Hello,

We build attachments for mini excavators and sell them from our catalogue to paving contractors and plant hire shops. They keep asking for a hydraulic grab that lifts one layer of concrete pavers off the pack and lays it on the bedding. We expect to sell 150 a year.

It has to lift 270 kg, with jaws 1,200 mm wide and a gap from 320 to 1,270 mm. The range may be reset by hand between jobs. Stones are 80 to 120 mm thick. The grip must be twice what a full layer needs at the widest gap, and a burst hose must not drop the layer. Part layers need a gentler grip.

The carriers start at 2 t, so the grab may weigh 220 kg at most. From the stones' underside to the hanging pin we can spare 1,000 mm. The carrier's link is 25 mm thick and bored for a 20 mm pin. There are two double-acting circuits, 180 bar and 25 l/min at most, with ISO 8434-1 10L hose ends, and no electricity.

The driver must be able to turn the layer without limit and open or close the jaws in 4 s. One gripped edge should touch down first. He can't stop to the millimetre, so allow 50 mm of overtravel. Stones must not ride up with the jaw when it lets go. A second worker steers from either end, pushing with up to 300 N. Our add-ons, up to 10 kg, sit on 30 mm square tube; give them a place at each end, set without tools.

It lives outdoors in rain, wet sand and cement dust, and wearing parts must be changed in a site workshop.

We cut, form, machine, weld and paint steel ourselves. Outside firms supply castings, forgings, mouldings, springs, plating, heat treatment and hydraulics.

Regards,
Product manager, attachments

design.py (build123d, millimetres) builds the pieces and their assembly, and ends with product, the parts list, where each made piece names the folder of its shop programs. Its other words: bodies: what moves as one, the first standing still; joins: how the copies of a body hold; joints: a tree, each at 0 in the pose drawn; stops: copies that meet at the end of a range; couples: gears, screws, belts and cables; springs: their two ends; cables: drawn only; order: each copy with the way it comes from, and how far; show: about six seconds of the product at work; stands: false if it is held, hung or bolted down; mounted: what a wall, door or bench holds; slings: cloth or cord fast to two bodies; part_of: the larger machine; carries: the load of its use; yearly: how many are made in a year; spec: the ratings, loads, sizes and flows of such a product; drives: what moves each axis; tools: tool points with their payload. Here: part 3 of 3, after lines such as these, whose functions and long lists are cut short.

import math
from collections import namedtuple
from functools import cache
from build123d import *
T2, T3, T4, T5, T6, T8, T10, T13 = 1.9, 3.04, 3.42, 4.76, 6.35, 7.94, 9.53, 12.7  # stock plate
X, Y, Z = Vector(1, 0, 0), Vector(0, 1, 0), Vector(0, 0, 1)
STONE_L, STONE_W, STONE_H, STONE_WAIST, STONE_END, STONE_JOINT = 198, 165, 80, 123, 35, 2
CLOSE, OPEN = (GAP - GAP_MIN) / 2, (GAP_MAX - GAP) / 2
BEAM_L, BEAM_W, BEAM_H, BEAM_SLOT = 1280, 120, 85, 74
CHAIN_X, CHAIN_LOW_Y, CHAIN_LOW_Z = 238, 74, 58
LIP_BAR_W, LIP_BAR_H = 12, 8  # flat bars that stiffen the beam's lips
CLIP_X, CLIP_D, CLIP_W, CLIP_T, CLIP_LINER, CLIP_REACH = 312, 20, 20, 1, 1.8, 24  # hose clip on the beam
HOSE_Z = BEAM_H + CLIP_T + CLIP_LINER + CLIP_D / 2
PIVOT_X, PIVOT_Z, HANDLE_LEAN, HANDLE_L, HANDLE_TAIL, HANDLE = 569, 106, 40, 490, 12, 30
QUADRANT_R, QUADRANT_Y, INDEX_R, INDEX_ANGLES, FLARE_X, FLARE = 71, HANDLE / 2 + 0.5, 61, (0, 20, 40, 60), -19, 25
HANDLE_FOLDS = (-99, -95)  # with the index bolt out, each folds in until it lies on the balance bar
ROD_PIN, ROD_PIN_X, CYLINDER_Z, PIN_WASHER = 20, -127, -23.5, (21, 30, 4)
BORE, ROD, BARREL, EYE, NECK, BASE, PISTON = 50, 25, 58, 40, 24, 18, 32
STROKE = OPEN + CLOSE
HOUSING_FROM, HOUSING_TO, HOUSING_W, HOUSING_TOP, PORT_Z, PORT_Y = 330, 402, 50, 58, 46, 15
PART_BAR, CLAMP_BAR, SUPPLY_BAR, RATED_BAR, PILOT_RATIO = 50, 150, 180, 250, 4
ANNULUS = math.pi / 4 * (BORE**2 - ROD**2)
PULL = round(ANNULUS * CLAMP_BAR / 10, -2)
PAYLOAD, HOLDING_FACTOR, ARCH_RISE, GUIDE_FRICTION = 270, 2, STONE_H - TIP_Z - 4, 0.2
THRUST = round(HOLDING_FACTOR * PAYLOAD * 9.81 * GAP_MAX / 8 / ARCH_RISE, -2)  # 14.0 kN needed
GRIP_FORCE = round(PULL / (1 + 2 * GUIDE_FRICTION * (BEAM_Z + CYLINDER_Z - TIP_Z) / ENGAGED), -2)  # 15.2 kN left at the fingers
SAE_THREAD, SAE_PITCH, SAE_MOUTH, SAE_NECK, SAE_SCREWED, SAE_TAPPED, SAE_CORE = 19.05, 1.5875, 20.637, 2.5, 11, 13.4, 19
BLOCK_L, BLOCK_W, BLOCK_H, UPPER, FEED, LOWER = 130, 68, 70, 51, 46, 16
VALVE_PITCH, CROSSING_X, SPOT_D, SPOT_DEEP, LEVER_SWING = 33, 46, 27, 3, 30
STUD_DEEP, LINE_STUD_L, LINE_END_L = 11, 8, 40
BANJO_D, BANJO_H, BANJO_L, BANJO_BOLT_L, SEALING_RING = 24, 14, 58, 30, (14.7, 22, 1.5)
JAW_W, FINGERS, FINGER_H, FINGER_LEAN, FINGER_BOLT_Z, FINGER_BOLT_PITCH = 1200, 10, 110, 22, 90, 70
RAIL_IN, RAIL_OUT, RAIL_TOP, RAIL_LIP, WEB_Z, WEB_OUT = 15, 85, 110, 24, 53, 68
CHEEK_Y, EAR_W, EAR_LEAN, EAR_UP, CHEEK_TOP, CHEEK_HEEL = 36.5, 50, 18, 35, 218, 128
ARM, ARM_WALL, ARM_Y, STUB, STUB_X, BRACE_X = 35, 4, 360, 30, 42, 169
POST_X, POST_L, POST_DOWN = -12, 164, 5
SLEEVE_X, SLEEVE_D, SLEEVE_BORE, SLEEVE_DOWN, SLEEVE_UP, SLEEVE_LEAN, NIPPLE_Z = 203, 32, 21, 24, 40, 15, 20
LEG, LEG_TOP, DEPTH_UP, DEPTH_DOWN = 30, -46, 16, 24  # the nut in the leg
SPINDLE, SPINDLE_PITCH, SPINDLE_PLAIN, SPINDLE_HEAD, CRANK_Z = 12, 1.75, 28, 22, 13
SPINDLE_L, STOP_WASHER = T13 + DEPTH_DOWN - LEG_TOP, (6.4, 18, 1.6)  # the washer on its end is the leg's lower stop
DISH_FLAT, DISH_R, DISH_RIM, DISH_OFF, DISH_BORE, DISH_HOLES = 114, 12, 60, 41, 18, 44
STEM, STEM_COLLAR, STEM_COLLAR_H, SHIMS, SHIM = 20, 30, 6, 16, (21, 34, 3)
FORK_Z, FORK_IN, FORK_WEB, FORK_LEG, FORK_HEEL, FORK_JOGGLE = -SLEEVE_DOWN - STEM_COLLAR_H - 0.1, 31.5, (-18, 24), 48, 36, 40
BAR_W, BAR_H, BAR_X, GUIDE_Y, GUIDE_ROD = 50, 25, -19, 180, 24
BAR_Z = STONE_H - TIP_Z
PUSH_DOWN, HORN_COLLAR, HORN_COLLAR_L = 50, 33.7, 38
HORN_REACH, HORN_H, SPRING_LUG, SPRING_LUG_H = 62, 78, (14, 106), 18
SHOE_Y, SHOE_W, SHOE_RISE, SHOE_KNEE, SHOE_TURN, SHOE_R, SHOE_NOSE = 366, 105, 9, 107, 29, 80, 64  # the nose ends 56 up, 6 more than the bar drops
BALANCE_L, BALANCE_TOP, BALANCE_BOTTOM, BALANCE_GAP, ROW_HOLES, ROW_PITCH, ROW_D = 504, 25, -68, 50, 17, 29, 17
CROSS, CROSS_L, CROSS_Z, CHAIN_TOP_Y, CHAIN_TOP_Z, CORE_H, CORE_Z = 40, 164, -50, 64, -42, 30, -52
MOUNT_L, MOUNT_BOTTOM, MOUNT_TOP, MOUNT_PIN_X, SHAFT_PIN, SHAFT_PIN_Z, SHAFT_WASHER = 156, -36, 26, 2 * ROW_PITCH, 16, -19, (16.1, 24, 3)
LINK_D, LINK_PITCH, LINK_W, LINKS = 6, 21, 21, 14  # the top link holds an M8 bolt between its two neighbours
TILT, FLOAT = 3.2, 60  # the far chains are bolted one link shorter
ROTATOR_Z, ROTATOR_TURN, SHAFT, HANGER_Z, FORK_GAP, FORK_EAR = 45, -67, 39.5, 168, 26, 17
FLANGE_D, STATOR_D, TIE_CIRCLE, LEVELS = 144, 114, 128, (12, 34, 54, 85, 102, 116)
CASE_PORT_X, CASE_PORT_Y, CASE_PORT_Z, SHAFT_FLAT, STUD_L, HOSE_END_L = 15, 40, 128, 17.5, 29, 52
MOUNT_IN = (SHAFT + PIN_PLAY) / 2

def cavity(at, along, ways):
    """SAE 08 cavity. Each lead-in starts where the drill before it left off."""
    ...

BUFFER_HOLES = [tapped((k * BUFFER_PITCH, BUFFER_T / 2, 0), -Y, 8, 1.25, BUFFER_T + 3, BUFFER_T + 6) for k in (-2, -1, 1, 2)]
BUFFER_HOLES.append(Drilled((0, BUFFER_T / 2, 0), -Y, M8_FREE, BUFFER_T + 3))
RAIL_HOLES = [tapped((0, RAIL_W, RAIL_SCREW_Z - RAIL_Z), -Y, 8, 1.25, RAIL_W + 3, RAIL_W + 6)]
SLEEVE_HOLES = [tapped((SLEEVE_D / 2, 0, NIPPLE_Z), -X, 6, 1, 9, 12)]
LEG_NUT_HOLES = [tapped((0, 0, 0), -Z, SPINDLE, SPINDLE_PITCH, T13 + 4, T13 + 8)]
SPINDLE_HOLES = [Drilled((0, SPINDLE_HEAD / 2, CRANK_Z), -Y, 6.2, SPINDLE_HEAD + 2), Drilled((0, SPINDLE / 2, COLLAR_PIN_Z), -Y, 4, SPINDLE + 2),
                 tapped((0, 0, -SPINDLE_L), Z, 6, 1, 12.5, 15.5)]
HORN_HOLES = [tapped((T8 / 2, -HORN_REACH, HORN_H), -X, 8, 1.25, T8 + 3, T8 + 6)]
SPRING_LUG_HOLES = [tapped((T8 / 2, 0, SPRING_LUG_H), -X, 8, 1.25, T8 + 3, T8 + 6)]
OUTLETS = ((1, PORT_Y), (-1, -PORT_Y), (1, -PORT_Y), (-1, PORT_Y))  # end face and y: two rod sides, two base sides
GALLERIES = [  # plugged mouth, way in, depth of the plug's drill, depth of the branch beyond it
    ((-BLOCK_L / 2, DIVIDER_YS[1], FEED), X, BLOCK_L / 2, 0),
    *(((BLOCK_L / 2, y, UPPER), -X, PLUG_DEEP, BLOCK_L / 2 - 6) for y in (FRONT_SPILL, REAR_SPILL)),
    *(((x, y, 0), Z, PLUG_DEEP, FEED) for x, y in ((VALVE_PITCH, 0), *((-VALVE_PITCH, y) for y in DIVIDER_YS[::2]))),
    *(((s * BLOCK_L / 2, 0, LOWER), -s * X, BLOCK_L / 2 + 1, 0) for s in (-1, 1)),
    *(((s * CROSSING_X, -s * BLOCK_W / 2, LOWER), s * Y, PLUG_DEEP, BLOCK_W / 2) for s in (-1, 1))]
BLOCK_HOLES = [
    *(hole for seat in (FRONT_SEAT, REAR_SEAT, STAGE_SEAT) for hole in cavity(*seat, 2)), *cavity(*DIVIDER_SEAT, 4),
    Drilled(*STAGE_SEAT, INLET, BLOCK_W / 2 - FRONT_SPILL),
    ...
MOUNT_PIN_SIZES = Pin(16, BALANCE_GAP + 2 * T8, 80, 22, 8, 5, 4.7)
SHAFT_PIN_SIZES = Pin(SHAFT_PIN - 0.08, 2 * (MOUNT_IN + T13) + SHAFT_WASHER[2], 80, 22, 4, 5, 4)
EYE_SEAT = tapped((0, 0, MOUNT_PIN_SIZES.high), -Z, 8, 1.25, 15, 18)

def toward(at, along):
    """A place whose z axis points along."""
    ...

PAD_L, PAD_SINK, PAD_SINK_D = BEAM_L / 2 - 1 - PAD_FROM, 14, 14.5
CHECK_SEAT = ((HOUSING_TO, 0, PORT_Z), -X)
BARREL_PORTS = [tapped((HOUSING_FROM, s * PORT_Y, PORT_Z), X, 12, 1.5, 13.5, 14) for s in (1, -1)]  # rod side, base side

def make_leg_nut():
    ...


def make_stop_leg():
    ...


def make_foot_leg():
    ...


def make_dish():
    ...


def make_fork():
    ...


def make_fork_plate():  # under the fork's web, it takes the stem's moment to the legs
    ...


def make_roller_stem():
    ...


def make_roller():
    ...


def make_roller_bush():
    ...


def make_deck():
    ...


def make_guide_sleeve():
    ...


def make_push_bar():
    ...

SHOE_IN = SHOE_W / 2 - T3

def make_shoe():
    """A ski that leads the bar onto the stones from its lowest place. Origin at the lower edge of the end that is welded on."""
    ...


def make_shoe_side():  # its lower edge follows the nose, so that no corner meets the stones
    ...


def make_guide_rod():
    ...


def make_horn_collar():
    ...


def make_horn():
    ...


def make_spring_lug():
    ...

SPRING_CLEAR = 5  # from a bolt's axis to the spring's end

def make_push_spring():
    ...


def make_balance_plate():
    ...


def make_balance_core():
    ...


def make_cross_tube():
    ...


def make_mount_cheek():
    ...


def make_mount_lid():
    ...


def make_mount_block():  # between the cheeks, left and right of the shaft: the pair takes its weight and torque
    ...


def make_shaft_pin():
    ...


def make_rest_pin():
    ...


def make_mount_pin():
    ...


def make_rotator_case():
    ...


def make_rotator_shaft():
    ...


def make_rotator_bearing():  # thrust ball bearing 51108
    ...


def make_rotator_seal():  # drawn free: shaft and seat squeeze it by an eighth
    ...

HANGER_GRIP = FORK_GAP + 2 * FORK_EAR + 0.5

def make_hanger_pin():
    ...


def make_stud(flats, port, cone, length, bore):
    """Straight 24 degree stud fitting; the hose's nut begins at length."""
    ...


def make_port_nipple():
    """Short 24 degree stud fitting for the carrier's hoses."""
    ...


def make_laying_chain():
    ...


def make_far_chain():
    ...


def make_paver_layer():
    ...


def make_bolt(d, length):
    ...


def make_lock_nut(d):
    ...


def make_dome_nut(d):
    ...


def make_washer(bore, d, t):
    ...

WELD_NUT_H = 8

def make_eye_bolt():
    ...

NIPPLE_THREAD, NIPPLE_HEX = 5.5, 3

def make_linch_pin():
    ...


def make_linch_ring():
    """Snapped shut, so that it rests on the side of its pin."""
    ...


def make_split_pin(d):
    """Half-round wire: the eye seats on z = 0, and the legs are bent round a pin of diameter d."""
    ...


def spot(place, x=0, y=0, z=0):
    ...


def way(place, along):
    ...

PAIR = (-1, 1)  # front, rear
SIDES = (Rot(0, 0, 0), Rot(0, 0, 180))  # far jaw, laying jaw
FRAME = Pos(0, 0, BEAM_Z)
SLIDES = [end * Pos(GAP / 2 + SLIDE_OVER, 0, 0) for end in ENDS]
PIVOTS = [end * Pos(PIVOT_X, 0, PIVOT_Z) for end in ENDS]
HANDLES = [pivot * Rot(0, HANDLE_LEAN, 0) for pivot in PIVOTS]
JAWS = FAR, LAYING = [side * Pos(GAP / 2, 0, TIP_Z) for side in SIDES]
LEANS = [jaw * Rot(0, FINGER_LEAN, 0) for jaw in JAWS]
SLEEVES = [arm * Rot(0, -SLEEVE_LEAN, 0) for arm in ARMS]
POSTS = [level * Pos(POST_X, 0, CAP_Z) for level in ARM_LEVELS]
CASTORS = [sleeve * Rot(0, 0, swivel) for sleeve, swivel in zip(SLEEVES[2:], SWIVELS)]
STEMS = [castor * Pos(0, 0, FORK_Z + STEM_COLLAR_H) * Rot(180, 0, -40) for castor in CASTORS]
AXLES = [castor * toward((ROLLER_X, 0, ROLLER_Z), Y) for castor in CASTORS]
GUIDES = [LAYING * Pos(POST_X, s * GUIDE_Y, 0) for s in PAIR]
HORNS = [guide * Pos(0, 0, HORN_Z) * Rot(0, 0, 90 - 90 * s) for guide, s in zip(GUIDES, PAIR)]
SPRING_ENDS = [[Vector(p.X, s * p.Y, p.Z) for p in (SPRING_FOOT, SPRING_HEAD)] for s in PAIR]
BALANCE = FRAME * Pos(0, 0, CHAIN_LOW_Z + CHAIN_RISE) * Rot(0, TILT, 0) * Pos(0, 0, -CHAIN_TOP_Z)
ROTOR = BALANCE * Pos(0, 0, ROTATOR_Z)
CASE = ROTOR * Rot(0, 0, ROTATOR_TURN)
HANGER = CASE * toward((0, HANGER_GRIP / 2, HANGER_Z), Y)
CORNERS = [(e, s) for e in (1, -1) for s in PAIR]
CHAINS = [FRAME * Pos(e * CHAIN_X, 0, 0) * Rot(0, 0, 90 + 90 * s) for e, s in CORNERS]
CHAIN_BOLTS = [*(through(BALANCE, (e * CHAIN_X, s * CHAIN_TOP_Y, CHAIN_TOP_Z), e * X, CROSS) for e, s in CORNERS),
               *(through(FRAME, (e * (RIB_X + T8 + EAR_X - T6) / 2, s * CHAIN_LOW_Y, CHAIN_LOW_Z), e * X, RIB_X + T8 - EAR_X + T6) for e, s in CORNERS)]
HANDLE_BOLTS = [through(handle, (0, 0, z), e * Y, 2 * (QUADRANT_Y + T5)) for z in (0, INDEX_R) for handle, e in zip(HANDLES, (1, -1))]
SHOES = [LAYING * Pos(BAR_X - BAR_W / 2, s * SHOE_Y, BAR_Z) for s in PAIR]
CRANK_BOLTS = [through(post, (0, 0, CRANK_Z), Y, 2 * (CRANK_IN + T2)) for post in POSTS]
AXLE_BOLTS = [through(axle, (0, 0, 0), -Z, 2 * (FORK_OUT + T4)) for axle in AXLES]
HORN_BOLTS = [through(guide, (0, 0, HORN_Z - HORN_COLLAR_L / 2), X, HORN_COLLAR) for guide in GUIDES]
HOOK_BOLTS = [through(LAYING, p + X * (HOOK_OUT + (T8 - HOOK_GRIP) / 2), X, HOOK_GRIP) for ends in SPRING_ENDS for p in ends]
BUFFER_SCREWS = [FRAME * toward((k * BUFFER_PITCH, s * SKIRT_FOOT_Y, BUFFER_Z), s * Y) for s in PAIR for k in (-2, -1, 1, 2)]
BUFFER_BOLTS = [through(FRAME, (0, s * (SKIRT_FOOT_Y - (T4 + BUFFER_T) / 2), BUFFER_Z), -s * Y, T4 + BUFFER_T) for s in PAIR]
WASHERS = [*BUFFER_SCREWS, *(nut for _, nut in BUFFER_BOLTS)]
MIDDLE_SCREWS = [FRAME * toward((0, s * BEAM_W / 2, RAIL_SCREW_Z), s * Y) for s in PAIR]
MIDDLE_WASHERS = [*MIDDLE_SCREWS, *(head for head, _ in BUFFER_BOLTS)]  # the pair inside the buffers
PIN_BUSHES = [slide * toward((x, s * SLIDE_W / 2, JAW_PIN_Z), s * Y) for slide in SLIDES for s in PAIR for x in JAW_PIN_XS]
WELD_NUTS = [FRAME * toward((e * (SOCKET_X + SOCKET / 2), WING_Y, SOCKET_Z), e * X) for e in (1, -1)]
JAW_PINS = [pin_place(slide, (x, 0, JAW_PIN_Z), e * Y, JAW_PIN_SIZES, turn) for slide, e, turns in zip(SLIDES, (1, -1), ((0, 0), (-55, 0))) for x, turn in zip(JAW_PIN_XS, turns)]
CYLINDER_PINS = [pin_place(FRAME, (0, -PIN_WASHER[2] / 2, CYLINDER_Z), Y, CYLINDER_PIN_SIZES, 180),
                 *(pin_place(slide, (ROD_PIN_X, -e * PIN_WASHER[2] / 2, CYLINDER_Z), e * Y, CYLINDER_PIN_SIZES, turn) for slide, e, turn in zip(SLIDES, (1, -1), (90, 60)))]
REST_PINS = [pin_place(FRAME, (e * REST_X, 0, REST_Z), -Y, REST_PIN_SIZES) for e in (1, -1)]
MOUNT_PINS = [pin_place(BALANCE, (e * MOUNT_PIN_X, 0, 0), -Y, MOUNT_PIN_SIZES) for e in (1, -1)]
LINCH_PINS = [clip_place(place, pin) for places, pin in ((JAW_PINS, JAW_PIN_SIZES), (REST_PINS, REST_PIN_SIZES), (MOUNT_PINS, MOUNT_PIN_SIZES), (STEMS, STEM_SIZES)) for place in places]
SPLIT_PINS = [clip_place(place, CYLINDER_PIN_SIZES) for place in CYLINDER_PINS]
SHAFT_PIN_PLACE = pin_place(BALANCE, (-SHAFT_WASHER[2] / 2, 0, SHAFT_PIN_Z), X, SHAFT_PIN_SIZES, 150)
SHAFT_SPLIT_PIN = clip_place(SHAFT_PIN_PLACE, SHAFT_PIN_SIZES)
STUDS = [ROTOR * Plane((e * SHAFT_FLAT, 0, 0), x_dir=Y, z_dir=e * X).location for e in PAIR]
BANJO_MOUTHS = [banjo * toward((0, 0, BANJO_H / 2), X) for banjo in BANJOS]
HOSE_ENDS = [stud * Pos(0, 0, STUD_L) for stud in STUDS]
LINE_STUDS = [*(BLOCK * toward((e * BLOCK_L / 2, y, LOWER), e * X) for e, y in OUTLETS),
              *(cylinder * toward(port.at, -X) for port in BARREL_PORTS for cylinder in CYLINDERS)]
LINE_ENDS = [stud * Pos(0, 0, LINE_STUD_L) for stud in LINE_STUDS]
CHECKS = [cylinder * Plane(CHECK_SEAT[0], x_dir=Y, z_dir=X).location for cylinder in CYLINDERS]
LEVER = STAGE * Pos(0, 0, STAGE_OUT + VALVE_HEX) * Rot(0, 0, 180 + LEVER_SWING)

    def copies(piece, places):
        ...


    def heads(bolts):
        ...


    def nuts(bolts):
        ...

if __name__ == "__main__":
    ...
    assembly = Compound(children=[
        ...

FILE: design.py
        *copies(make_lock_nut(6), nuts(CRANK_BOLTS)),  # Crank nut
        *copies(make_leg_nut(), [post * Pos(0, 0, LEG_TOP) for post in POSTS[:2]]),  # Leg nut
        *copies(make_leg_nut(), [post * Pos(0, 0, LEG_TOP) for post in POSTS[2:]]),  # Stop nut
        *copies(make_foot_leg(), [post * Pos(0, 0, LEG_TOP - T13) for post in POSTS[:2]]),  # Foot leg
        *copies(make_stop_leg(), [post * Pos(0, 0, LEG_TOP - T13) for post in POSTS[2:]]),  # Stop leg
        *copies(make_dish(), [FAR * Pos(POST_X - DISH_OFF, s * ARM_Y, BAR_Z) for s in PAIR]),  # Dish
        *copies(make_roller_stem(), STEMS),  # Roller stem
        *copies(make_washer(*SHIM), [castor * Pos(0, 0, SLEEVE_UP + k * SHIM[2]) for castor in CASTORS for k in range(SHIMS)]),  # Height washer
        *copies(make_fork(), CASTORS),  # Fork
        *copies(make_fork_plate(), [castor * Pos(sum(FORK_WEB) / 2, 0, FORK_Z - T4) for castor in CASTORS]),  # Fork plate
        *copies(make_roller(), AXLES),  # Roller
        *copies(make_roller_bush(), AXLES),  # Roller bush
        *copies(make_bolt(12, 110), heads(AXLE_BOLTS)),  # Axle bolt
        *copies(make_washer(13, 24, 2.5), nuts(AXLE_BOLTS)),  # Axle washer
        *copies(make_dome_nut(12), [place * Pos(0, 0, 2.5) for place in nuts(AXLE_BOLTS)]),  # Axle nut
        LAYING * Pos(RAIL_IN, 0, RAIL_TOP) * make_deck(),  # Deck-1
        *copies(make_guide_sleeve(), [guide * Pos(0, 0, RAIL_TOP) for guide in GUIDES]),  # Guide sleeve
        *copies(make_spring_lug(), [LAYING * Pos(SPRING_LUG[0], s * SPRING_LUG[1], RAIL_TOP) for s in PAIR]),  # Spring lug
        LAYING * Pos(BAR_X, 0, BAR_Z + BAR_H / 2) * make_push_bar(),  # Push bar-1
        *copies(make_shoe(), [shoe * Rot(0, SHOE_RISE, 0) * Pos(-0.2, 0, 0) for shoe in SHOES]),  # Shoe
        *copies(make_shoe_side(), [shoe * Pos(0, s * (SHOE_IN + T3 / 2), 0) for shoe in SHOES for s in PAIR]),  # Shoe side
        *copies(make_guide_rod(), [guide * Pos(0, 0, BAR_Z + BAR_H) for guide in GUIDES]),  # Guide rod
        *copies(make_horn_collar(), HORNS),  # Horn collar
        *copies(make_horn(), HORNS),  # Horn
        *copies(make_bolt(8, 45), heads(HORN_BOLTS)),  # Horn bolt
        *copies(make_lock_nut(8), nuts(HORN_BOLTS)),  # Horn nut
        *copies(make_bolt(8, 40), heads(HOOK_BOLTS)),  # Hook bolt
        *copies(make_lock_nut(8), nuts(HOOK_BOLTS)),  # Hook nut
        *copies(make_push_spring(), [LAYING * toward(foot, head - foot) * Pos(0, 0, SPRING_CLEAR) for foot, head in SPRING_ENDS]),  # Push spring
        *copies(make_rest_pin(), REST_PINS),  # Rest pin
        *copies(make_far_chain(), CHAINS[:2]),  # Far chain
        *copies(make_laying_chain(), CHAINS[2:]),  # Laying chain
        *copies(make_bolt(8, 60), heads(CHAIN_BOLTS)),  # Chain bolt
        *copies(make_lock_nut(8), nuts(CHAIN_BOLTS)),  # Chain nut
        *copies(make_balance_plate(), [BALANCE * Pos(0, s * (BALANCE_GAP + T8) / 2, 0) for s in PAIR]),  # Balance plate
        BALANCE * Pos(0, 0, CORE_Z) * make_balance_core(),  # Balance core-1
        *copies(make_cross_tube(), [BALANCE * Pos(e * CHAIN_X, 0, CROSS_Z) for e in (1, -1)]),  # Cross tube
        *copies(make_mount_cheek(), [BALANCE * Pos(0, s * (MOUNT_IN + T4 / 2), 0) for s in PAIR]),  # Mount cheek
        *copies(make_mount_block(), [BALANCE * side * Pos(MOUNT_IN, 0, 0) for side in SIDES]),  # Mount block
        BALANCE * Pos(0, 0, MOUNT_TOP) * make_mount_lid(),  # Mount lid-1
        SHAFT_PIN_PLACE * make_shaft_pin(),  # Shaft pin-1
        SHAFT_PIN_PLACE * Pos(0, 0, -SHAFT_PIN_SIZES.grip) * make_washer(*SHAFT_WASHER),  # Shaft washer-1
        SHAFT_SPLIT_PIN * make_split_pin(SHAFT_PIN_SIZES.d),  # Shaft split pin-1
        *copies(make_mount_pin(), MOUNT_PINS),  # Mount pin
        *copies(make_eye_bolt(), [pin * Pos(0, 0, MOUNT_PIN_SIZES.high) * Rot(0, 0, turn) for pin, turn in zip(MOUNT_PINS, (30, 90))]),  # Pin eye
        *copies(make_linch_pin(), LINCH_PINS),  # Linch pin
        *copies(make_linch_ring(), LINCH_PINS),  # Linch ring
        CASE * make_rotator_case(),  # Rotator case-1
        ROTOR * make_rotator_shaft(),  # Rotator shaft-1
        CASE * Pos(0, 0, LEVELS[2] - 13) * make_rotator_bearing(),  # Rotator bearing-1
        CASE * Pos(0, 0, LEVELS[0]) * make_rotator_seal(),  # Rotator seal-1
        *copies(make_stud(19, 14, 16, STUD_L, 7), STUDS),  # Stud fitting
        *copies(make_port_nipple(), [CASE * toward((e * CASE_PORT_X, s * CASE_PORT_Y, CASE_PORT_Z), s * Y) for e, s in CORNERS]),  # Port nipple
        HANGER * make_hanger_pin(),  # Hanger pin-1
        HANGER * Pos(0, 0, -HANGER_GRIP - 3) * make_washer(17, 44, 3),  # Hanger washer-1
        HANGER * toward((0, 0, -HANGER_GRIP - 3), -Z) * make_lock_nut(16),  # Hanger nut-1
        Pos(0, 0, 0) * make_paver_layer(),  # Paver layer-1
    ])

# ================================================================ Product
GREEN, BLACK, RED, ZINC = "#2f8063 paint", "#232326 paint", "#c8303c paint", "zinc steel"
S235, S355, C45 = "mild steel S235", "structural steel S355", "steel C45"  # folded S355 is the cold-forming grade S355MC


def made(names, material, finish):
    return {name: {"folder": name.lower().replace(" ", "_"), "material": material, "finish": finish} for name in names.split(", ")}


def bought(name, grams, finish=ZINC, material="steel", **more):
    return {"bought": name, "grams": grams, "finish": finish, "material": material, **more}


def thread(male, d, pitch, start, end):
    return {"male": male, "d": d, "pitch": pitch, "from": list(start), "to": list(end)}


def ports(holes):
    return [thread(False, h.tap, h.pitch, h.at, Vector(h.at) + h.along * h.thread) for h in holes if h.tap]


def n(piece, *numbers):
    return [f"{piece}-{k}" for k in numbers]


def each(k, names):
    return [f"{name}-{k}" for name in names.split(", ")]


def put(names, direction=None, travel=0, **more):
    step = {"put": [names] if isinstance(names, str) else names, **more}
    return step if direction is None else {**step, "from": list(direction), "travel": travel}


def axial(piece, numbers, places, travel=80):
    """Screws, nuts and pins, each along its own axis."""
    return [put(f"{piece}-{k}", way(places[k - 1], Z), travel) for k in numbers]


def bolted(name, numbers, bolts, travel=70):
    return [*axial(f"{name} bolt", numbers, [b[0] for b in bolts], travel), *axial(f"{name} nut", numbers, [b[1] for b in bolts], 25)]


def group(name, steps, direction, travel):
    return [{"group": name, "steps": steps}, put("@" + name, direction, travel)]


def joint(name, kind, on, place, along, moves=None, **more):
    return {"name": name, "type": kind, "on": on, "moves": moves or name, "at": spot(place), "axis": way(place, along), **more}


ROTATOR = "hydraulic vane motor, endless grab rotator, 1 t, 350 N m, 39.5 shaft"
LINCH_PIN = "linch pin 4.5 x 42 with spring clip ring, DIN 11023"
CYLINDER = (f"hydraulic cylinder {BORE}/{ROD} x {STROKE:g} built to order, with a valve housing (cavity SAE 08-3), "
            f"cross tube on the rod, half-width eye on the base, for {ROD_PIN} mm pins, {RATED_BAR} bar")
CHECK_VALVE = f"pilot-operated check valve, seat type, pilot ratio {PILOT_RATIO}:1, cartridge for cavity SAE 08-3, 350 bar"
PRESSURE_VALVE = f"direct-acting relief valve, cartridge for cavity SAE 08-2, 30 l/min, 35 to 210 bar, set to {CLAMP_BAR} bar (front) and {PART_BAR} bar (rear)"
STAGE_VALVE = "manual rotary 2/2 valve with detented lever, cartridge for cavity SAE 08-2, 250 bar"
FLOW_DIVIDER = "flow divider and combiner 50:50 with end-of-stroke synchronising, cartridge for cavity SAE 08-4, 25 l/min, 350 bar"
BANJO = "crimped banjo hose fitting DN8, eye 14, with captive nitrile face seals, 315 bar"
HOSE_CLIP = "P-clip DIN 3016-1, 20 mm, band 20 wide, rubber-lined steel, M8"
CHAIN = f"round steel chain DIN 764-2 6 x 21, grade 5, proof-tested, working load 560 kg, {LINKS} links, zinc-plated"
CARTRIDGE_THREAD = [thread(True, SAE_THREAD, SAE_PITCH, (0, 0, -SAE_NECK), (0, 0, -SAE_SCREWED))]
STUD_THREAD = thread(True, 14, 1.5, (0, 0, 0), (0, 0, -STUD_DEEP))

pieces = {
    **made("Saddle, Skirt, Valve collar, Quadrant right, Quadrant left, Guard, Guide sleeve", S235, GREEN),
    **made("Beam, Lip bar, Rib, Chain ear, Rest lug, End plate, Anchor lug, Socket, Handle stem, Handle bar, Cheek, Arm, Sleeve, Stub, Brace, Post, Post cap, Deck, "
           "Jaw rail, Jaw web, Jaw back, Finger stop, Spring lug, Horn collar, Horn, Balance plate, Balance core, Cross tube, Mount cheek, Mount block, Mount lid, Stop leg, Stop nut", S355, GREEN),
    **made("Slide tube, Slide bush, Slide flange, Slide plate", S355, BLACK),
    **made("Crank, Leg nut, Foot leg, Fork, Fork plate, Roller stem, Roller bush, Push bar, Shoe, Shoe side, Guide rod, Thrust collar, Pad shim", S235, ZINC),
    **made("Jaw pin, Cylinder pin, Rest pin, Mount pin, Shaft pin, Spindle", C45, ZINC),
    **made("Dish", "steel DC01", ZINC),
    **made("Finger", "spring steel", "blackened steel"),
    **made("Push spring", "spring steel", ZINC),
    **made("Guide rail, Roof pad", "PA6", "black plastic"),
    **made("Buffer", "HDPE", "black plastic"),
    **made("Roller", "PA6", "#e6e3d6 plastic"),
    **made("Valve block", "free-cutting steel 11SMnPb30", ZINC),
    **{name: {"bought": size, "finish": ZINC} for size, names in {
        "ISO4017 M6x35": "Crank bolt", "ISO4017 M8x25": "Middle bolt", "ISO4017 M8x40": "Hook bolt, Buffer bolt", "ISO4017 M8x45": "Horn bolt",
        "ISO4017 M8x55": "Handle bolt", "ISO4017 M10x25": "Finger bolt", "ISO4017 M12x110": "Axle bolt",
        "ISO4762 M6x12": "Block screw, Stop screw", "ISO4762 M8x30": "Pad screw", "ISO7380 M8x25": "Buffer screw", "ISO7089 M8": "Washer",
        "ISO7040 M6": "Crank nut", "ISO7040 M8": "Pad nut, Handle nut, Horn nut, Hook nut, Chain nut", "ISO7040 M10": "Finger nut",
        "ISO4032 M8": "Buffer nut", "DIN1587 M8": "Dome nut", "ISO7089 M12": "Axle washer", "DIN1587 M12": "Axle nut",
        "ISO7040 M16": "Hanger nut"}.items() for name in names.split(", ")},
    "Chain bolt": bought("hexagon bolt with plain shank ISO 4014 M8 x 60, class 10.9", 28, threads=[thread(True, 8, 1.25, (0, 0, -38), (0, 0, -60))]),
    "Middle washer": bought("large or penny washer ISO7093 M8, 24 x 2, zinc steel", 6.2, material="mild steel"),
    "Stop washer": bought("large or penny washer ISO7093 M6, 18 x 1.6, zinc steel", 2.8, material="mild steel"),
    "Hose clip": bought(HOSE_CLIP, 19, material="zinc steel"),
    "Hose clip liner": bought(HOSE_CLIP, 3.6, "black rubber", "rubber", flexible=True),
    "Height washer": bought("plain washer ISO 7092 20", 13),

    "Plug": bought("taper screw plug DIN 906 M8 x 1, sealant-coated", 2.6, threads=[thread(True, 8, 1, (0, 0, 0), (0, 0, -8))]),
    "Pin washer": bought("pin washer ISO 8738 20", 11),
    "Shaft washer": bought("pin washer ISO 8738 16", 5.5),
    "Hanger washer": bought("heavy washer 17 x 44 x 3", 30),
    "Weld nut": bought("hexagon weld nut DIN 929 M10", 11, GREEN, "mild steel", threads=[thread(False, 10, 1.5, (0, 0, 0), (0, 0, WELD_NUT_H))]),
    "Wing screw": bought("wing screw M10 x 25, DIN 316, zinc steel", 58, threads=[thread(True, 10, 1.5, (0, 0, 0), (0, 0, -25))]),
    "Pin eye": bought("eye bolt DIN580 M8, 140 kg, steel C15E, zinc-plated", 48, threads=[thread(True, 8, 1.25, (0, 0, 0), (0, 0, -13))]),
    "Grease nipple": bought("grease nipple M6, DIN 71412 A, straight", 3.1, material="zinc steel", threads=[thread(True, 6, 1, (0, 0, -NIPPLE_THREAD), (0, 0, 0))]),
    "Spring pin": bought("slotted spring pin ISO 8752 4 x 20, heavy duty, 11.24 kN", 1.2, "oiled spring steel", "spring steel"),
    "Linch pin": bought(LINCH_PIN, 8.2, "#c9b978 zinc steel", "mild steel"),
    "Linch ring": bought(LINCH_PIN, 3.3, "#c9b978 zinc steel", "spring steel", flexible=True),
    "Split pin": bought("split pin 5 x 40 with its legs bent round", 6.5, material="mild steel", set=True),
    "Shaft split pin": bought("split pin 5 x 32 with its legs bent round", 5, material="mild steel", set=True),
    "Grip": bought("push-on handle grip for 26.9 tube, 100 long", 26, "#cc2a30 plastic", "TPE"),
    "Far chain": bought(CHAIN + ", bolted short", 220, material="steel chain"),
    "Laying chain": bought(CHAIN, 220, material="steel chain"),
    "Cylinder barrel": bought(CYLINDER, 4200, BLACK, threads=ports([*BARREL_PORTS, *cavity(*CHECK_SEAT, 3)])),
    "Cylinder rod": bought(CYLINDER, 2400, "chrome"),
    "Check valve": bought(CHECK_VALVE, 80, threads=CARTRIDGE_THREAD),
    "Pressure valve": bought(PRESSURE_VALVE, 180, threads=CARTRIDGE_THREAD),
    "Stage valve": bought(STAGE_VALVE, 140, threads=CARTRIDGE_THREAD),
    "Pressure lever": bought(STAGE_VALVE, 45),
    "Flow divider": bought(FLOW_DIVIDER, 85, threads=CARTRIDGE_THREAD),
    **{f"{name} rings": bought(unit, 0.5, "black rubber", "rubber NBR") for name, unit in (
        ("Check valve", CHECK_VALVE), ("Pressure valve", PRESSURE_VALVE), ("Stage valve", STAGE_VALVE), ("Flow divider", FLOW_DIVIDER))},
    "Banjo": bought(BANJO, 125),
    "Banjo bolt": bought("collared banjo bolt M14 x 1.5 x 30", 42, threads=[thread(True, 14, 1.5, (0, 0, -14), (0, 0, -BANJO_BOLT_L))]),
    "Sealing ring": bought(BANJO, 1.8),  # ring and lip as one piece, as tightened
    "Stud fitting": bought("long stud fitting ISO 8434-1 10L, M14 x 1.5 with captive face seal", 76, threads=[STUD_THREAD, thread(True, 16, 1.5, (0, 0, STUD_L), (0, 0, STUD_L + 9))]),
    "Port nipple": bought("stud fitting ISO 8434-1 10L, M14 x 1.5 with captive face seal", 34, threads=[STUD_THREAD]),
    "Hose end": bought("crimped hose fitting DN8 with swivel nut M16 x 1.5", 95, threads=[thread(False, 16, 1.5, (0, 0, 0), (0, 0, 9))]),
    "Line stud": bought("stud fitting ISO 8434-1 6L, M12 x 1.5 with captive face seal, 315 bar", 26,
                        threads=[thread(True, 12, 1.5, (0, 0, 0), (0, 0, -STUD_DEEP)), thread(True, 12, 1.5, (0, 0, LINE_STUD_L), (0, 0, LINE_STUD_L + 9))]),
    "Line end": bought("crimped hose fitting DN5 with swivel nut M12 x 1.5, 315 bar", 30, threads=[thread(False, 12, 1.5, (0, 0, 0), (0, 0, 9))]),
    "Rotator case": bought(ROTATOR, 8800, RED, "cast iron", threads=[thread(False, 14, 1.5, (e * CASE_PORT_X, s * CASE_PORT_Y, CASE_PORT_Z), (e * CASE_PORT_X, s * (CASE_PORT_Y - STUD_DEEP - 0.5), CASE_PORT_Z)) for e, s in CORNERS]),
    "Rotator shaft": bought(ROTATOR, 2500, threads=[thread(False, 14, 1.5, (e * SHAFT_FLAT, 0, 0), (e * (SHAFT_FLAT - STUD_DEEP - 0.5), 0, 0)) for e in PAIR]),
    "Rotator bearing": bought(ROTATOR, 120, "steel"),
    "Rotator seal": bought(ROTATOR, 10, "black rubber", "rubber NBR"),
    "Hanger pin": bought("rotator hanger pin 20 x 60, M16", 230, threads=[thread(True, 16, 2, (0, 0, -HANGER_GRIP), (0, 0, -HANGER_GRIP - 26))]),
    "Paver layer": bought("layer of 30 double-T concrete pavers 200 x 165 x 80", 155000, "#a09d96 concrete", "concrete", prop=True),
}
for name, holes in {"Buffer": BUFFER_HOLES, "Guide rail": RAIL_HOLES, "Valve block": BLOCK_HOLES, "Sleeve": SLEEVE_HOLES, "Horn": HORN_HOLES,
                    "Spring lug": SPRING_LUG_HOLES, "Mount pin": [EYE_SEAT], "Leg nut": LEG_NUT_HOLES, "Stop nut": LEG_NUT_HOLES}.items():
    pieces[name]["threads"] = ports(holes)
pieces["Spindle"]["threads"] = [thread(True, SPINDLE, SPINDLE_PITCH, (0, 0, -SPINDLE_PLAIN), (0, 0, -SPINDLE_L)), *ports(SPINDLE_HOLES)]

SIDE_NAMES, FOUR = ("far", "laying"), (1, 2, 3, 4)
WASHER_NUMBERS = range(1, len(WASHERS) + 1)
POST_NAMES = ["far front", "far rear", "laying rear", "laying front"]
CLIPPED = [*(f"Jaw pin-{k}" for k in FOUR), *(f"{pin}-{k}" for pin in ("Rest pin", "Mount pin", "Roller stem") for k in (1, 2))]
CHAIN_NAMES = [*n("Far chain", 1, 2), *n("Laying chain", 1, 2)]
LEG_NAMES, NUT_NAMES = [*n("Foot leg", 1, 2), *n("Stop leg", 1, 2)], [*n("Leg nut", 1, 2), *n("Stop nut", 1, 2)]


def two(k):
    return 2 * k - 1, 2 * k


def fingers(k, per):
    return range((k - 1) * per * FINGERS + 1, k * per * FINGERS + 1)


def bushes(k):
    return range(6 * k - 5, 6 * k + 1)


def slide_body(k):
    return [*each(k, "Cylinder rod, Slide tube, Slide flange, Jaw rail, Jaw web, Jaw back"), *each(k + 1, "Cylinder pin, Pin washer, Split pin"), *n("Slide bush", *bushes(k)),
            *(c for j in two(k) for c in each(j, "Slide plate, Cheek, Arm, Sleeve, Grease nipple, Post, Post cap")),
            *n("Finger", *fingers(k, 1)), *n("Finger bolt", *fingers(k, 2)), *n("Finger nut", *fingers(k, 2)), *n("Finger stop", *fingers(k, 2))]


def shims(k):
    return n("Height washer", *range((k - 1) * SHIMS + 1, k * SHIMS + 1))


bodies = {
    "hanger": each(1, "Hanger pin, Hanger washer, Hanger nut"),
    "rotator": [*each(1, "Rotator case, Rotator bearing, Rotator seal"), *n("Port nipple", *FOUR)],
    "balance bar": [*each(1, "Rotator shaft, Balance core, Mount lid, Shaft pin, Shaft washer, Shaft split pin"), *n("Chain bolt", *FOUR), *n("Chain nut", *FOUR),
                    *(c for k in (1, 2) for c in each(k, "Balance plate, Cross tube, Mount cheek, Mount block, Stud fitting, Hose end"))],
    "frame": [*each(1, "Beam, Saddle, Valve collar, Valve block, Stage valve, Stage valve rings, Flow divider, Flow divider rings, Cylinder pin, Pin washer, Split pin"),
              *(c for k in (1, 2) for c in each(k, "Lip bar, Skirt, Buffer, Buffer bolt, Buffer nut, Dome nut, Rib, End plate, Anchor lug, Quadrant right, Quadrant left, "
                                                   "Socket, Weld nut, Wing screw, Guide rail, Middle bolt, Roof pad, Pad shim, Hose clip, Hose clip liner, "
                                                   "Block screw, Pressure valve, Pressure valve rings, Banjo, Banjo bolt, Cylinder barrel, Check valve, Check valve rings, "
                                                   "Handle bolt, Handle nut, Far chain, Laying chain")),
              *(c for k in FOUR for c in each(k, "Chain ear, Rest lug, Middle washer, Pad screw, Pad nut, Sealing ring")),
              *(c for k in range(1, 9) for c in each(k, "Buffer screw, Line stud, Line end")), *n("Washer", *WASHER_NUMBERS), *n("Plug", *range(1, len(GALLERIES) + 1)),
              *n("Chain bolt", 5, 6, 7, 8), *n("Chain nut", 5, 6, 7, 8)],
    "pressure lever": ["Pressure lever-1"],
    "far slide": [*slide_body(1), *n("Stub", 1, 2), *n("Brace", 1, 2)],
    "laying slide": [*slide_body(2), "Deck-1", *(c for k in (1, 2) for c in each(k, "Guard, Guide sleeve, Spring lug, Push spring")), *n("Hook bolt", 1, 3), *n("Hook nut", 1, 3)],
    "push-off": ["Push bar-1", *(c for k in (1, 2) for c in each(k, "Shoe, Guide rod, Horn collar, Horn, Horn bolt, Horn nut")), *n("Shoe side", *FOUR),
                 *n("Hook bolt", 2, 4), *n("Hook nut", 2, 4)],
    "layer": ["Paver layer-1"],
}
EMPTY = {"layer": JAW_W}
TURN = 360 / SPINDLE_PITCH  # degrees of a spindle for a millimetre of its leg
SPINDLE_RANGE = [-int(DEPTH_UP * TURN), int(DEPTH_DOWN * TURN)]
DEEPEST = {f"{name} {part}": value for name in POST_NAMES[2:] for part, value in (("crank", 90), ("spindle", SPINDLE_RANGE[0]))}
joints = [
    # The carrier's link, which isn't drawn, limits the swing
    joint("swing", "hinge", "hanger", CASE * Pos(0, 0, HANGER_Z), Y, "rotator", holds_by="load"),
    joint("rotate", "hinge", "rotator", ROTOR, Z, "balance bar"),
    # On its chains the frame also sways and tilts. With the rest pins out, the bar levels and drops 95 into the lugs for transport
    joint("float", "slide", "balance bar", FRAME * Pos(0, 0, CHAIN_LOW_Z), Z, "frame", range=[0, FLOAT], holds_by="load"),
    joint("layer", "slide", "frame", Pos(0, 0, 0), -Y, range=[0, JAW_W], comes_out=True, holds_by="load"),
    # As drawn the lever gives the full grip; thrown over it gives a third, for part layers that meet only a few fingers
    joint("pressure lever", "hinge", "frame", LEVER, Z, range=[-2 * LEVER_SWING, 0], holds_by=each(1, "Pressure lever, Stage valve")),
    # Each jaw counts as part of its slide; pinned one hole further in, the same stroke gives a gap of 320 to 950
    *(joint(f"{side} slide", "slide", "frame", slide * Pos(ROD_PIN_X, 0, CYLINDER_Z), X, range=[-CLOSE, OPEN], after=EMPTY) for side, slide in zip(SIDE_NAMES, SLIDES)),
    joint("push-off", "slide", "laying slide", GUIDES[0] * Pos(0, 0, RAIL_TOP), -Z, range=[-DEPTH_UP, PUSH_DOWN], after=EMPTY | DEEPEST, holds_by="load"),
]
stops = [{"joint": "push-off", "at": PUSH_DOWN, "between": each(1, "Horn collar, Guide sleeve")},
         {"joint": "push-off", "at": -DEPTH_UP, "between": each(1, "Push bar, Stop leg")}]
couples = []

for k, (side, pivot) in enumerate(zip(SIDE_NAMES, PIVOTS), 1):
    bolt, nut, pulled, unscrewed = f"{side} index bolt", f"{side} index nut", 60, 80 / 1.25 * 360
    bodies |= {f"{side} handle": [*each(k, "Handle stem, Handle bar"), *n("Grip", *two(k))], bolt: [f"Handle bolt-{k + 2}"], nut: [f"Handle nut-{k + 2}"]}
    joints += [joint(bolt, "slide", "frame", HANDLE_BOLTS[k + 1][0], Z, range=[0, pulled], comes_out=True, after={nut: unscrewed}),
               joint(nut, "screw", bolt, HANDLE_BOLTS[k + 1][1], Z, pitch=1.25, range=[0, unscrewed], comes_out=True),
               joint(f"{side} handle", "hinge", "frame", pivot, Y, range=[HANDLE_FOLDS[k - 1], INDEX_ANGLES[-1] - HANDLE_LEAN],
                     after={nut: unscrewed, bolt: pulled}, holds_by=[f"Handle bolt-{k + 2}", f"Handle stem-{k}"])]

# These pins lie free to turn in their holes; with the linch pin out they are also pulled by hand
for k, (pin, on, place) in enumerate(zip(CLIPPED, [*["far slide"] * 2, *["laying slide"] * 2, *["frame"] * 2, *["balance bar"] * 2], JAW_PINS + REST_PINS + MOUNT_PINS), 1):
    name = pin.lower().replace("-", " ")
    bodies[name] = [pin, *each(k, "Linch pin, Linch ring"), *[f"Pin eye-{k - 6}"] * (k > 6)]
    joints.append(joint(name, "hinge", on, place, Z))

# The spindles lock themselves. Each leg's nut runs between the thrust collar and the washer on the spindle's end.
for k, (name, post) in enumerate(zip(POST_NAMES, POSTS), 1):
    slide = f"{name.split()[0]} slide"
    bodies |= {f"{name} spindle": each(k, "Spindle, Thrust collar, Spring pin, Stop washer, Stop screw, Crank bolt, Crank nut"), f"{name} crank": [f"Crank-{k}"],
               f"{name} leg": [NUT_NAMES[k - 1], LEG_NAMES[k - 1], *n("Dish", k)[:k < 3]]}
    joints += [joint(f"{name} spindle", "hinge", slide, post, Z, range=SPINDLE_RANGE, after={**EMPTY, "push-off": PUSH_DOWN, f"{name} crank": 90}),
               joint(f"{name} crank", "hinge", f"{name} spindle", post * Pos(0, 0, CRANK_Z), Y, range=[0, 180], holds_by="hand"),
               joint(f"{name} leg", "slide", slide, post * Pos(0, 0, LEG_TOP), Z, range=[-DEPTH_DOWN, DEPTH_UP])]
    couples.append({"follows": f"{name} leg", "drive": f"{name} spindle", "ratio": -1 / TURN, "between": [NUT_NAMES[k - 1], f"Spindle-{k}"]})
    stops += [{"joint": f"{name} spindle", "at": turned_to, "between": [NUT_NAMES[k - 1], f"{stop}-{k}"]} for turned_to, stop in zip(SPINDLE_RANGE, ("Thrust collar", "Stop washer"))]

for k, (name, castor, axle) in enumerate(zip(("rear", "front"), CASTORS, AXLES), 1):
    bodies |= {f"{name} swivel": [*each(k, "Roller stem, Fork, Fork plate, Roller bush, Axle bolt, Axle washer, Axle nut"), *shims(k), *each(k + 8, "Linch pin, Linch ring")], f"{name} roller": [f"Roller-{k}"]}
    joints += [joint(f"{name} swivel", "hinge", "laying slide", castor, Z, slack=True), joint(f"{name} roller", "hinge", f"{name} swivel", axle, Z)]

# All seams are MAG welds, stitched along lip bars, skirts and saddle. Each weldment is coated before anything is screwed to it.
# Screws in tapped steel are set with threadlocker.
welds = [
    ("Beam-1", "Saddle-1"), ("Beam-1", "Valve collar-1"), ("Deck-1", "Jaw rail-2"),
    *(("Beam-1", c) for k in (1, 2) for c in each(k, "Lip bar, Skirt, Rib, End plate, Anchor lug, Quadrant right, Quadrant left")),
    *(("Beam-1", c) for k in FOUR for c in each(k, "Chain ear, Rest lug")),
    *(("Saddle-1", c) for c in n("Rest lug", *FOUR)),
    *((f"Rib-{k}", f"Skirt-{j}") for k in (1, 2) for j in (1, 2)),
    *(each(k, pair) for k in (1, 2) for pair in (
        "End plate, Quadrant right", "End plate, Quadrant left", "Rib, Socket", "Socket, Weld nut", "Slide tube, Slide flange", "Handle stem, Handle bar", "Jaw rail, Jaw web", "Jaw rail, Jaw back", "Jaw web, Jaw back", "Stub, Arm", "Brace, Arm", "Brace, Cheek",
        "Foot leg, Dish", "Foot leg, Leg nut", "Roller stem, Fork", "Fork plate, Fork", "Horn collar, Horn")),
    *(each(k, pair) for k in FOUR for pair in ("Arm, Sleeve", "Arm, Post", "Post, Post cap")),
    *((f"{a}-{k}", f"{b}-{j}") for a, b in (("Slide tube", "Slide plate"), ("Jaw rail", "Cheek"), ("Jaw back", "Cheek"), ("Shoe", "Shoe side")) for k in (1, 2) for j in two(k)),
    *((f"Slide tube-{k}", bush) for k in (1, 2) for bush in n("Slide bush", *bushes(k))),
    *((f"Jaw web-{k}", stop) for k in (1, 2) for stop in n("Finger stop", *fingers(k, 2))),
    *(("Push bar-1", side) for side in n("Shoe side", *FOUR)),
    *((f"Mount block-{k}", c) for k in (1, 2) for c in ("Mount lid-1", *n("Mount cheek", 1, 2))),
    *(pair for k in (1, 2) for pair in (
        ("Jaw rail-1", f"Stub-{k}"), ("Jaw rail-2", f"Arm-{k + 2}"), (f"Sleeve-{k + 2}", f"Guard-{k}"), (f"Stop leg-{k}", f"Stop nut-{k}"),
        ("Deck-1", f"Guide sleeve-{k}"), ("Deck-1", f"Spring lug-{k}"), ("Push bar-1", f"Shoe-{k}"), ("Push bar-1", f"Guide rod-{k}"),
        ("Balance core-1", f"Balance plate-{k}"), ("Mount lid-1", f"Mount cheek-{k}"), ("Balance plate-1", f"Cross tube-{k}"), ("Balance plate-2", f"Cross tube-{k}"))),
]
joins = [*([*pair, "weld"] for pair in welds),
         *([f"Handle bar-{k}", f"Grip-{j}", "press"] for k in (1, 2) for j in two(k)),
         *([*each(k, "Spring pin, Thrust collar"), "press"] for k in FOUR),
         *([f"Linch pin-{k}", pin, "clamp"] for k, pin in enumerate(CLIPPED, 1))]  # it lies loose in the cross hole, kept by its ring snapped over the pin's end


def clip(k):
    return put(each(k, "Linch pin, Linch ring"), way(LINCH_PINS[k - 1], Z), 44)


def cylinder_pin_steps(k):
    washer = put(f"Pin washer-{k}", path=[[0, -15.5, 0], [0, 0, -11], [0, -40, 0]] if k == 1 else [[0, -40, 0]])
    return [*axial("Cylinder pin", [k], CYLINDER_PINS, 150), washer, put(f"Split pin-{k}", way(SPLIT_PINS[k - 1], Z), 40)]


def frame_steps():
    steps = [put("Beam-1"), *(put(f"Lip bar-{k}", path=[[0, -s * (LIP_BAR_W + 5), 0], [0, 0, -60]]) for k, s in zip((1, 2), PAIR)),
             put(n("Anchor lug", 1, 2), -Z, 80), put("Skirt-1", -Y, 80), put("Skirt-2", Y, 80), put("Valve collar-1", -Y, 30),
             put("Saddle-1", Z, 80), put(n("Rest lug", *FOUR), Z, 130),
             put(n("Chain ear", 1, 3), -Y, 70), put(n("Chain ear", 2, 4), Y, 70), put(n("Rib", 1, 2), Z, 270),
             put([*n("Quadrant right", 1, 2), *n("Quadrant left", 1, 2)], Z, 120)]
    for k, out in ((1, X), (2, -X)):
        steps += [put(f"End plate-{k}", out, 30), put(f"Socket-{k}", Z, 90), put(f"Weld nut-{k}", out, 30)]
    steps += [put(n("Guide rail", 1, 2), X, BEAM_L + 20), *axial("Middle washer", (1, 2), MIDDLE_SCREWS, 30), *axial("Middle bolt", (1, 2), MIDDLE_SCREWS, 40),
              put(n("Buffer", 1, 2), -Z, 60), *axial("Middle washer", (3, 4), MIDDLE_WASHERS, 30), *axial("Buffer bolt", (1, 2), [b[0] for b in BUFFER_BOLTS], 45),
              *axial("Washer", WASHER_NUMBERS, WASHERS, 30), *axial("Buffer screw", range(1, 9), BUFFER_SCREWS, 40),
              *(step for nut in ("Buffer nut", "Dome nut") for step in axial(nut, (1, 2), [b[1] for b in BUFFER_BOLTS], 30))]
    for k, e in ((1, 1), (2, -1)):
        steps += [{"group": f"pad {k}", "steps": [put(f"Roof pad-{k}"), put(f"Pad shim-{k}", Z, 20)]}, put(f"@pad {k}", path=[[0, 0, -6], [e * (PAD_L + 20), 0, 0]])]
    steps += [put(n("Pad screw", *FOUR), -Z, 220), put(n("Pad nut", 1, 3), Z, 30)]
    for k, e in ((1, 1), (2, -1)):
        steps += [put(names, path=[[0, 0, 18], [40 * e, 0, 0], [0, 0, 80]]) for names in (each(k, "Hose clip, Hose clip liner"), f"Pad nut-{2 * k}")]
    # Block, cylinders and all six hoses are joined on the bench, and go in and out as one; the banjos pass through the roof's windows.
    unit = [put("Valve block-1"), *(put(f"Plug-{k}", -along, 20) for k, (_, along, *_) in enumerate(GALLERIES, 1)), *axial("Line stud", FOUR, LINE_STUDS, 30)]
    for k in (1, 2):
        unit += group(f"cylinder {k}", [put(each(k, "Cylinder barrel, Cylinder rod")), put(each(k, "Check valve, Check valve rings"), way(CHECKS[k - 1], Z), 70),
                                        *axial("Line stud", (k + 4, k + 6), LINE_STUDS, 30)], -Z, 100)
        unit += [put([f"Banjo-{k}", *n("Sealing ring", k, k + 2)], Z, 30), put(f"Banjo bolt-{k}", Z, 40)]
    steps += group("hydraulics", [*unit, *axial("Line end", range(1, 9), LINE_ENDS, 30)], -Z, 250)
    steps += [put(n("Block screw", 1, 2), Z, 70), put(each(1, "Flow divider, Flow divider rings"), Y, 110), put(each(1, "Stage valve, Stage valve rings, Pressure lever"), Y, 90)]
    steps += [put(each(k, "Pressure valve, Pressure valve rings"), s * Y, 90) for k, s in zip((1, 2), PAIR)]
    return [*steps, *cylinder_pin_steps(1), *axial("Wing screw", (1, 2), WELD_NUTS, 40),
            *axial("Rest pin", (1, 2), REST_PINS, 160), clip(5), clip(6)]


def slide_steps(k):
    plates = [put(f"Slide plate-{j}", way(SLIDES[k - 1], s * Y), 30) for j, s in zip(two(k), PAIR)]
    return [*group(f"slide {k}", [put(f"Slide tube-{k}"), *axial("Slide bush", bushes(k), PIN_BUSHES, 30), put(f"Slide flange-{k}", Z, 30), *plates], way(SLIDES[k - 1], X), 480),
            *cylinder_pin_steps(k + 1)]


def post_steps(k):
    bottom = [put(f"Dish-{k}", -Z, 30)] if k < 3 else []
    return [put(f"Thrust collar-{k}", -Z, 260), put(f"Spindle-{k}", Z, 110), put(f"Spring pin-{k}", way(POSTS[k - 1], Y), 50),
            *group(f"leg {k}", [put(LEG_NAMES[k - 1]), put(NUT_NAMES[k - 1], Z, 30), *bottom], -Z, 260), put(f"Stop washer-{k}", -Z, 260), put(f"Stop screw-{k}", -Z, 260),
            put(f"Crank-{k}", way(POSTS[k - 1], -X), 50), *bolted("Crank", [k], CRANK_BOLTS)]


def castor_steps(k):
    up, axle = way(CASTORS[k - 1], Z), way(CASTORS[k - 1], -X)
    return [*group(f"castor {k}", [put(f"Fork-{k}"), put(f"Fork plate-{k}", way(CASTORS[k - 1], -Z), 70), put(f"Roller stem-{k}", up, 30),
                                   *group(f"roller {k}", [put(f"Roller-{k}"), put(f"Roller bush-{k}", way(AXLES[k - 1], Z), 110)], axle, 90),
                                   *axial("Axle bolt", [k], [b[0] for b in AXLE_BOLTS], 130), *(step for c in ("Axle washer", "Axle nut") for step in axial(c, [k], [b[1] for b in AXLE_BOLTS], 30))],
                   way(CASTORS[k - 1], -Z), 150), *(put(shim, up, 80) for shim in shims(k)), clip(k + 8)]


def jaw_steps(k):
    jaw = JAWS[k - 1]
    steps = [put(f"Jaw rail-{k}"), put(f"Jaw web-{k}", -Z, 70), put(n("Finger stop", *fingers(k, 2)), -Z, 40), put(f"Jaw back-{k}", way(jaw, X), 30), put(n("Cheek", *two(k)), way(jaw, X), 100)]
    if k == 1:
        steps += [put(n("Stub", 1, 2), Z, 40)]
    else:
        steps += [put("Deck-1", way(jaw, -X), 30), put([*n("Guide sleeve", 1, 2), *n("Spring lug", 1, 2)], Z, 60)]
    for j in two(k):
        steps += group(f"arm {j}", [put(f"Arm-{j}"), put(f"Sleeve-{j}", way(jaw, X), 50), put(f"Post-{j}", way(jaw, -X), 30), put(f"Post cap-{j}", Z, 20),
                                    *([put(f"Guard-{j - 2}", way(jaw, X), 40)] if k == 2 else [])], Z, 100)
    if k == 1:
        steps += [put(n("Brace", 1, 2), Z, 180)]
    steps += [*(put(f"Grease nipple-{j}", way(SLEEVES[j - 1], X), 20) for j in two(k)), *(step for j in two(k) for step in post_steps(j))]
    lowered = {}
    if k == 2:
        steps += group("push bar", [put("Push bar-1"), put(n("Guide rod", 1, 2), Z, 30), put(n("Shoe", 1, 2), X, 30), put(n("Shoe side", *FOUR), Z, 80)], -Z, 340)
        lowered = {"aside": {copy: [0, 0, -40] for copy in ("Push bar-1", *n("Guide rod", 1, 2), *n("Shoe", 1, 2), *n("Shoe side", *FOUR))}}
    steps += [put(n("Finger", *fingers(k, 1)), way(LEANS[k - 1], -Z), 130), put(n("Finger bolt", *fingers(k, 2)), way(LEANS[k - 1], -X), 25.5, **lowered),
              put(n("Finger nut", *fingers(k, 2)), way(LEANS[k - 1], X), 60)]
    if k == 2:
        steps += [*castor_steps(1), *castor_steps(2)]
        for j in (1, 2):
            steps += [*group(f"horn {j}", [put(f"Horn collar-{j}"), put(f"Horn-{j}", Z, 30)], Z, 60), *bolted("Horn", [j], HORN_BOLTS)]
        steps += [*axial("Hook bolt", FOUR, [b[0] for b in HOOK_BOLTS], 45), put(n("Push spring", 1, 2), X, 100), *axial("Hook nut", FOUR, [b[1] for b in HOOK_BOLTS], 25)]
    return [*group(f"jaw {k}", steps, way(jaw * Rot(0, EAR_LEAN, 0), -Z), 280), *axial("Jaw pin", two(k), JAW_PINS, 115), *map(clip, two(k))]


def handle_steps(k):
    grips = [put(f"Grip-{j}", way(HANDLES[k - 1], s * Y), 110) for j, s in zip(two(k), PAIR)]
    out = way(HANDLES[k - 1], Z)
    return [*group(f"handle {k}", [put(f"Handle stem-{k}"), put(f"Handle bar-{k}", out, 40), *grips], out, 130), *bolted("Handle", (k, k + 2), HANDLE_BOLTS)]


def hanger_steps():
    up, pin = way(BALANCE, Z), way(HANGER, -Z)
    mount = [put("Mount lid-1"), put(n("Mount cheek", 1, 2), way(BALANCE, -Z), 30), put(n("Mount block", 1, 2), way(BALANCE, -Z), 80),
             *group("rotator", [put(each(1, "Rotator case, Rotator shaft, Rotator bearing, Rotator seal")), *axial("Stud fitting", (1, 2), STUDS, 30),
                                *(put(f"Port nipple-{k}", way(CASE, s * Y), 30) for k, (_, s) in enumerate(CORNERS, 1)),
                                *axial("Hanger pin", [1], [HANGER], 110), put("Hanger washer-1", pin, 40), put("Hanger nut-1", pin, 40)], up, 100),
             put("Shaft pin-1", way(BALANCE, X), 130), put("Shaft washer-1", way(BALANCE, -X), 30), put("Shaft split pin-1", way(SHAFT_SPLIT_PIN, Z), 40)]
    bar = [put("Balance core-1"), put("Balance plate-1", -Y, 30), put("Balance plate-2", Y, 30), put("Cross tube-1", way(BALANCE, X), 60), put("Cross tube-2", way(BALANCE, -X), 60),
           *group("mount", mount, up, 90), *axial("Mount pin", (1, 2), MOUNT_PINS, 110), *axial("Pin eye", (1, 2), MOUNT_PINS, 30), clip(7), clip(8), *axial("Hose end", (1, 2), STUDS, 30)]
    return [*group("hanger", bar, Z, 150), *(put(copy, in_place="threaded") for copy in CHAIN_NAMES), *bolted("Chain", range(1, 9), CHAIN_BOLTS)]


def mouth(body, place, length, out=1):
    return [body, spot(place, z=length), way(place, out * Z)]


def hose(k, e):
    loop = [(225, 340 - 4 * e), (305, 314 - 4 * e), (368, 269 - 2 * e), (398, 210), (382, 152), (354, 113)]
    return {"d": 19, "finish": "black fabric", "through": [
        mouth("balance bar", HOSE_ENDS[k], HOSE_END_L), *(["balance bar" if i < 2 else "frame", spot(FRAME, e * x, 0, z)] for i, (x, z) in enumerate(loop)),
        *(["frame", spot(FRAME, e * x, 0, HOSE_Z), [-e, 0, 0]] for x in (CLIP_X, 170)), mouth("frame", BANJO_MOUTHS[k], BANJO_L, -1)]}


def line(k):
    """It hangs slack onto the barrel, toward the middle and away from the slide's walls."""
    e, y = OUTLETS[k]
    sag = ["frame", spot(FRAME, e * (BLOCK_L / 2 + HOUSING_FROM) / 2, y / 2, CYLINDER_Z + BARREL / 2 + 5.5), [e, 0, 0]]
    return {"d": 10, "finish": "black rubber", "through": [mouth("frame", LINE_ENDS[k], LINE_END_L), sag, mouth("frame", LINE_ENDS[k + 4], LINE_END_L, -1)]}


def slides(travel, down=0):
    return {"push-off": down, **{f"{side} slide": travel for side in SIDE_NAMES}}


SKI = [slides(BAR_W / 2 - BAR_X), slides(150, 16), slides(OPEN, 47)]  # the stones' edge under the shoes' root, knee and nose


product = {
    "name": "Hydraulic paver laying grab",
    "yearly": 150,
    "pieces": pieces,
    "bodies": bodies,
    "joins": joins,
    "joints": joints,
    "stops": stops,
    "couples": couples,
    "slings": [[copy, "balance bar", "frame"] for copy in CHAIN_NAMES],  # steel link chains, bolted at both ends
    "springs": [{"copy": f"Push spring-{k}", "from": ["laying slide", spot(LAYING, *(foot + (head - foot).normalized() * SPRING_CLEAR))],
                 "to": ["push-off", spot(LAYING, *(head + (foot - head).normalized() * SPRING_CLEAR))]} for k, (foot, head) in enumerate(SPRING_ENDS, 1)],
    "drives": [{"joint": "rotate", "by": each(1, "Rotator case, Rotator shaft"), "rated": 280, "peak": 350, "speed": 90},
               *({"joint": f"{side} slide", "by": each(k, "Cylinder barrel, Cylinder rod"), "rated": PULL,
                  "peak": round(ANNULUS * SUPPLY_BAR / 10, -2), "speed": 100, "brake": True} for k, side in enumerate(SIDE_NAMES, 1))],  # the brake is the check valve
    "tools": [{"on": "Beam-1", "at": [0, 0, STONE_H / 2], "payload_kg": PAYLOAD}],
    # Supply: two double-acting circuits of the carrier, 180 bar and 25 l/min at most; there are no electrics.
    # Turning: rear port nipples to the rotator's vane chamber; its port restrictors set the speed and trapped oil holds it.
    # Clamping: front port nipples, rotary feed, two sleeved DN8 hoses, valve block, four DN5 lines to the cylinders.
    # The check valve on each barrel keeps the grip when the carrier's valve is centred or any hose fails; the fingers' spring makes up for settling.
    "cables": [hose(0, -1), hose(1, 1), *map(line, range(4))],
    "order": [*frame_steps(), *(step for steps in (slide_steps, jaw_steps, handle_steps) for k in (1, 2) for step in steps(k)), *hanger_steps(), put("Paver layer-1", -Z, 100)],
    "show": [*({"move": move, "seconds": seconds} for move, seconds in zip((*SKI, *SKI[1::-1], slides(0)), (0.5, 1.1, 0.6, 0.6, 1.1, 0.5))),
             {"move": {"float": FLOAT}, "seconds": 0.6}, {"move": {"rotate": 90}, "seconds": 1.2}, {"move": {"rotate": 0}, "seconds": 1.2}, {"move": {"float": 0}, "seconds": 0.6}],
    "stands": False,
    "mounted": ["Hanger pin-1"],
    "part_of": "mini excavator",
    "carries": [{"on": n("Finger", *fingers(1, 1), *fingers(2, 1)), "newtons": round(PAYLOAD * 9.81, -1)}],
    "spec": {"grams": 196000, "size": [None, JAW_W, None],
             # At the widest gap: twice the arch's thrust, against what the guides' friction leaves of the pull
             "work": [{"drive": f"{side} slide", "by": "fluid", "out": f"{side} slide", "travel": STROKE, "newtons": THRUST, "rated": GRIP_FORCE} for side in SIDE_NAMES],
             "flows": [{"of": "oil", "bar": bar, "in": spot(inlet, z=BANJO_L - 3), "out": spot(LINE_ENDS[k], z=LINE_END_L - 3), "bore": 3}
                       for inlet, bar, outlets in zip(BANJO_MOUTHS, (CLAMP_BAR, SUPPLY_BAR), ((0, 1), (2, 3))) for k in outlets],
             "loads": [{"joint": f"{side} slide", "newtons": PULL} for side in SIDE_NAMES] + [{"in": "Valve block-1", "bar": RATED_BAR}]},
}
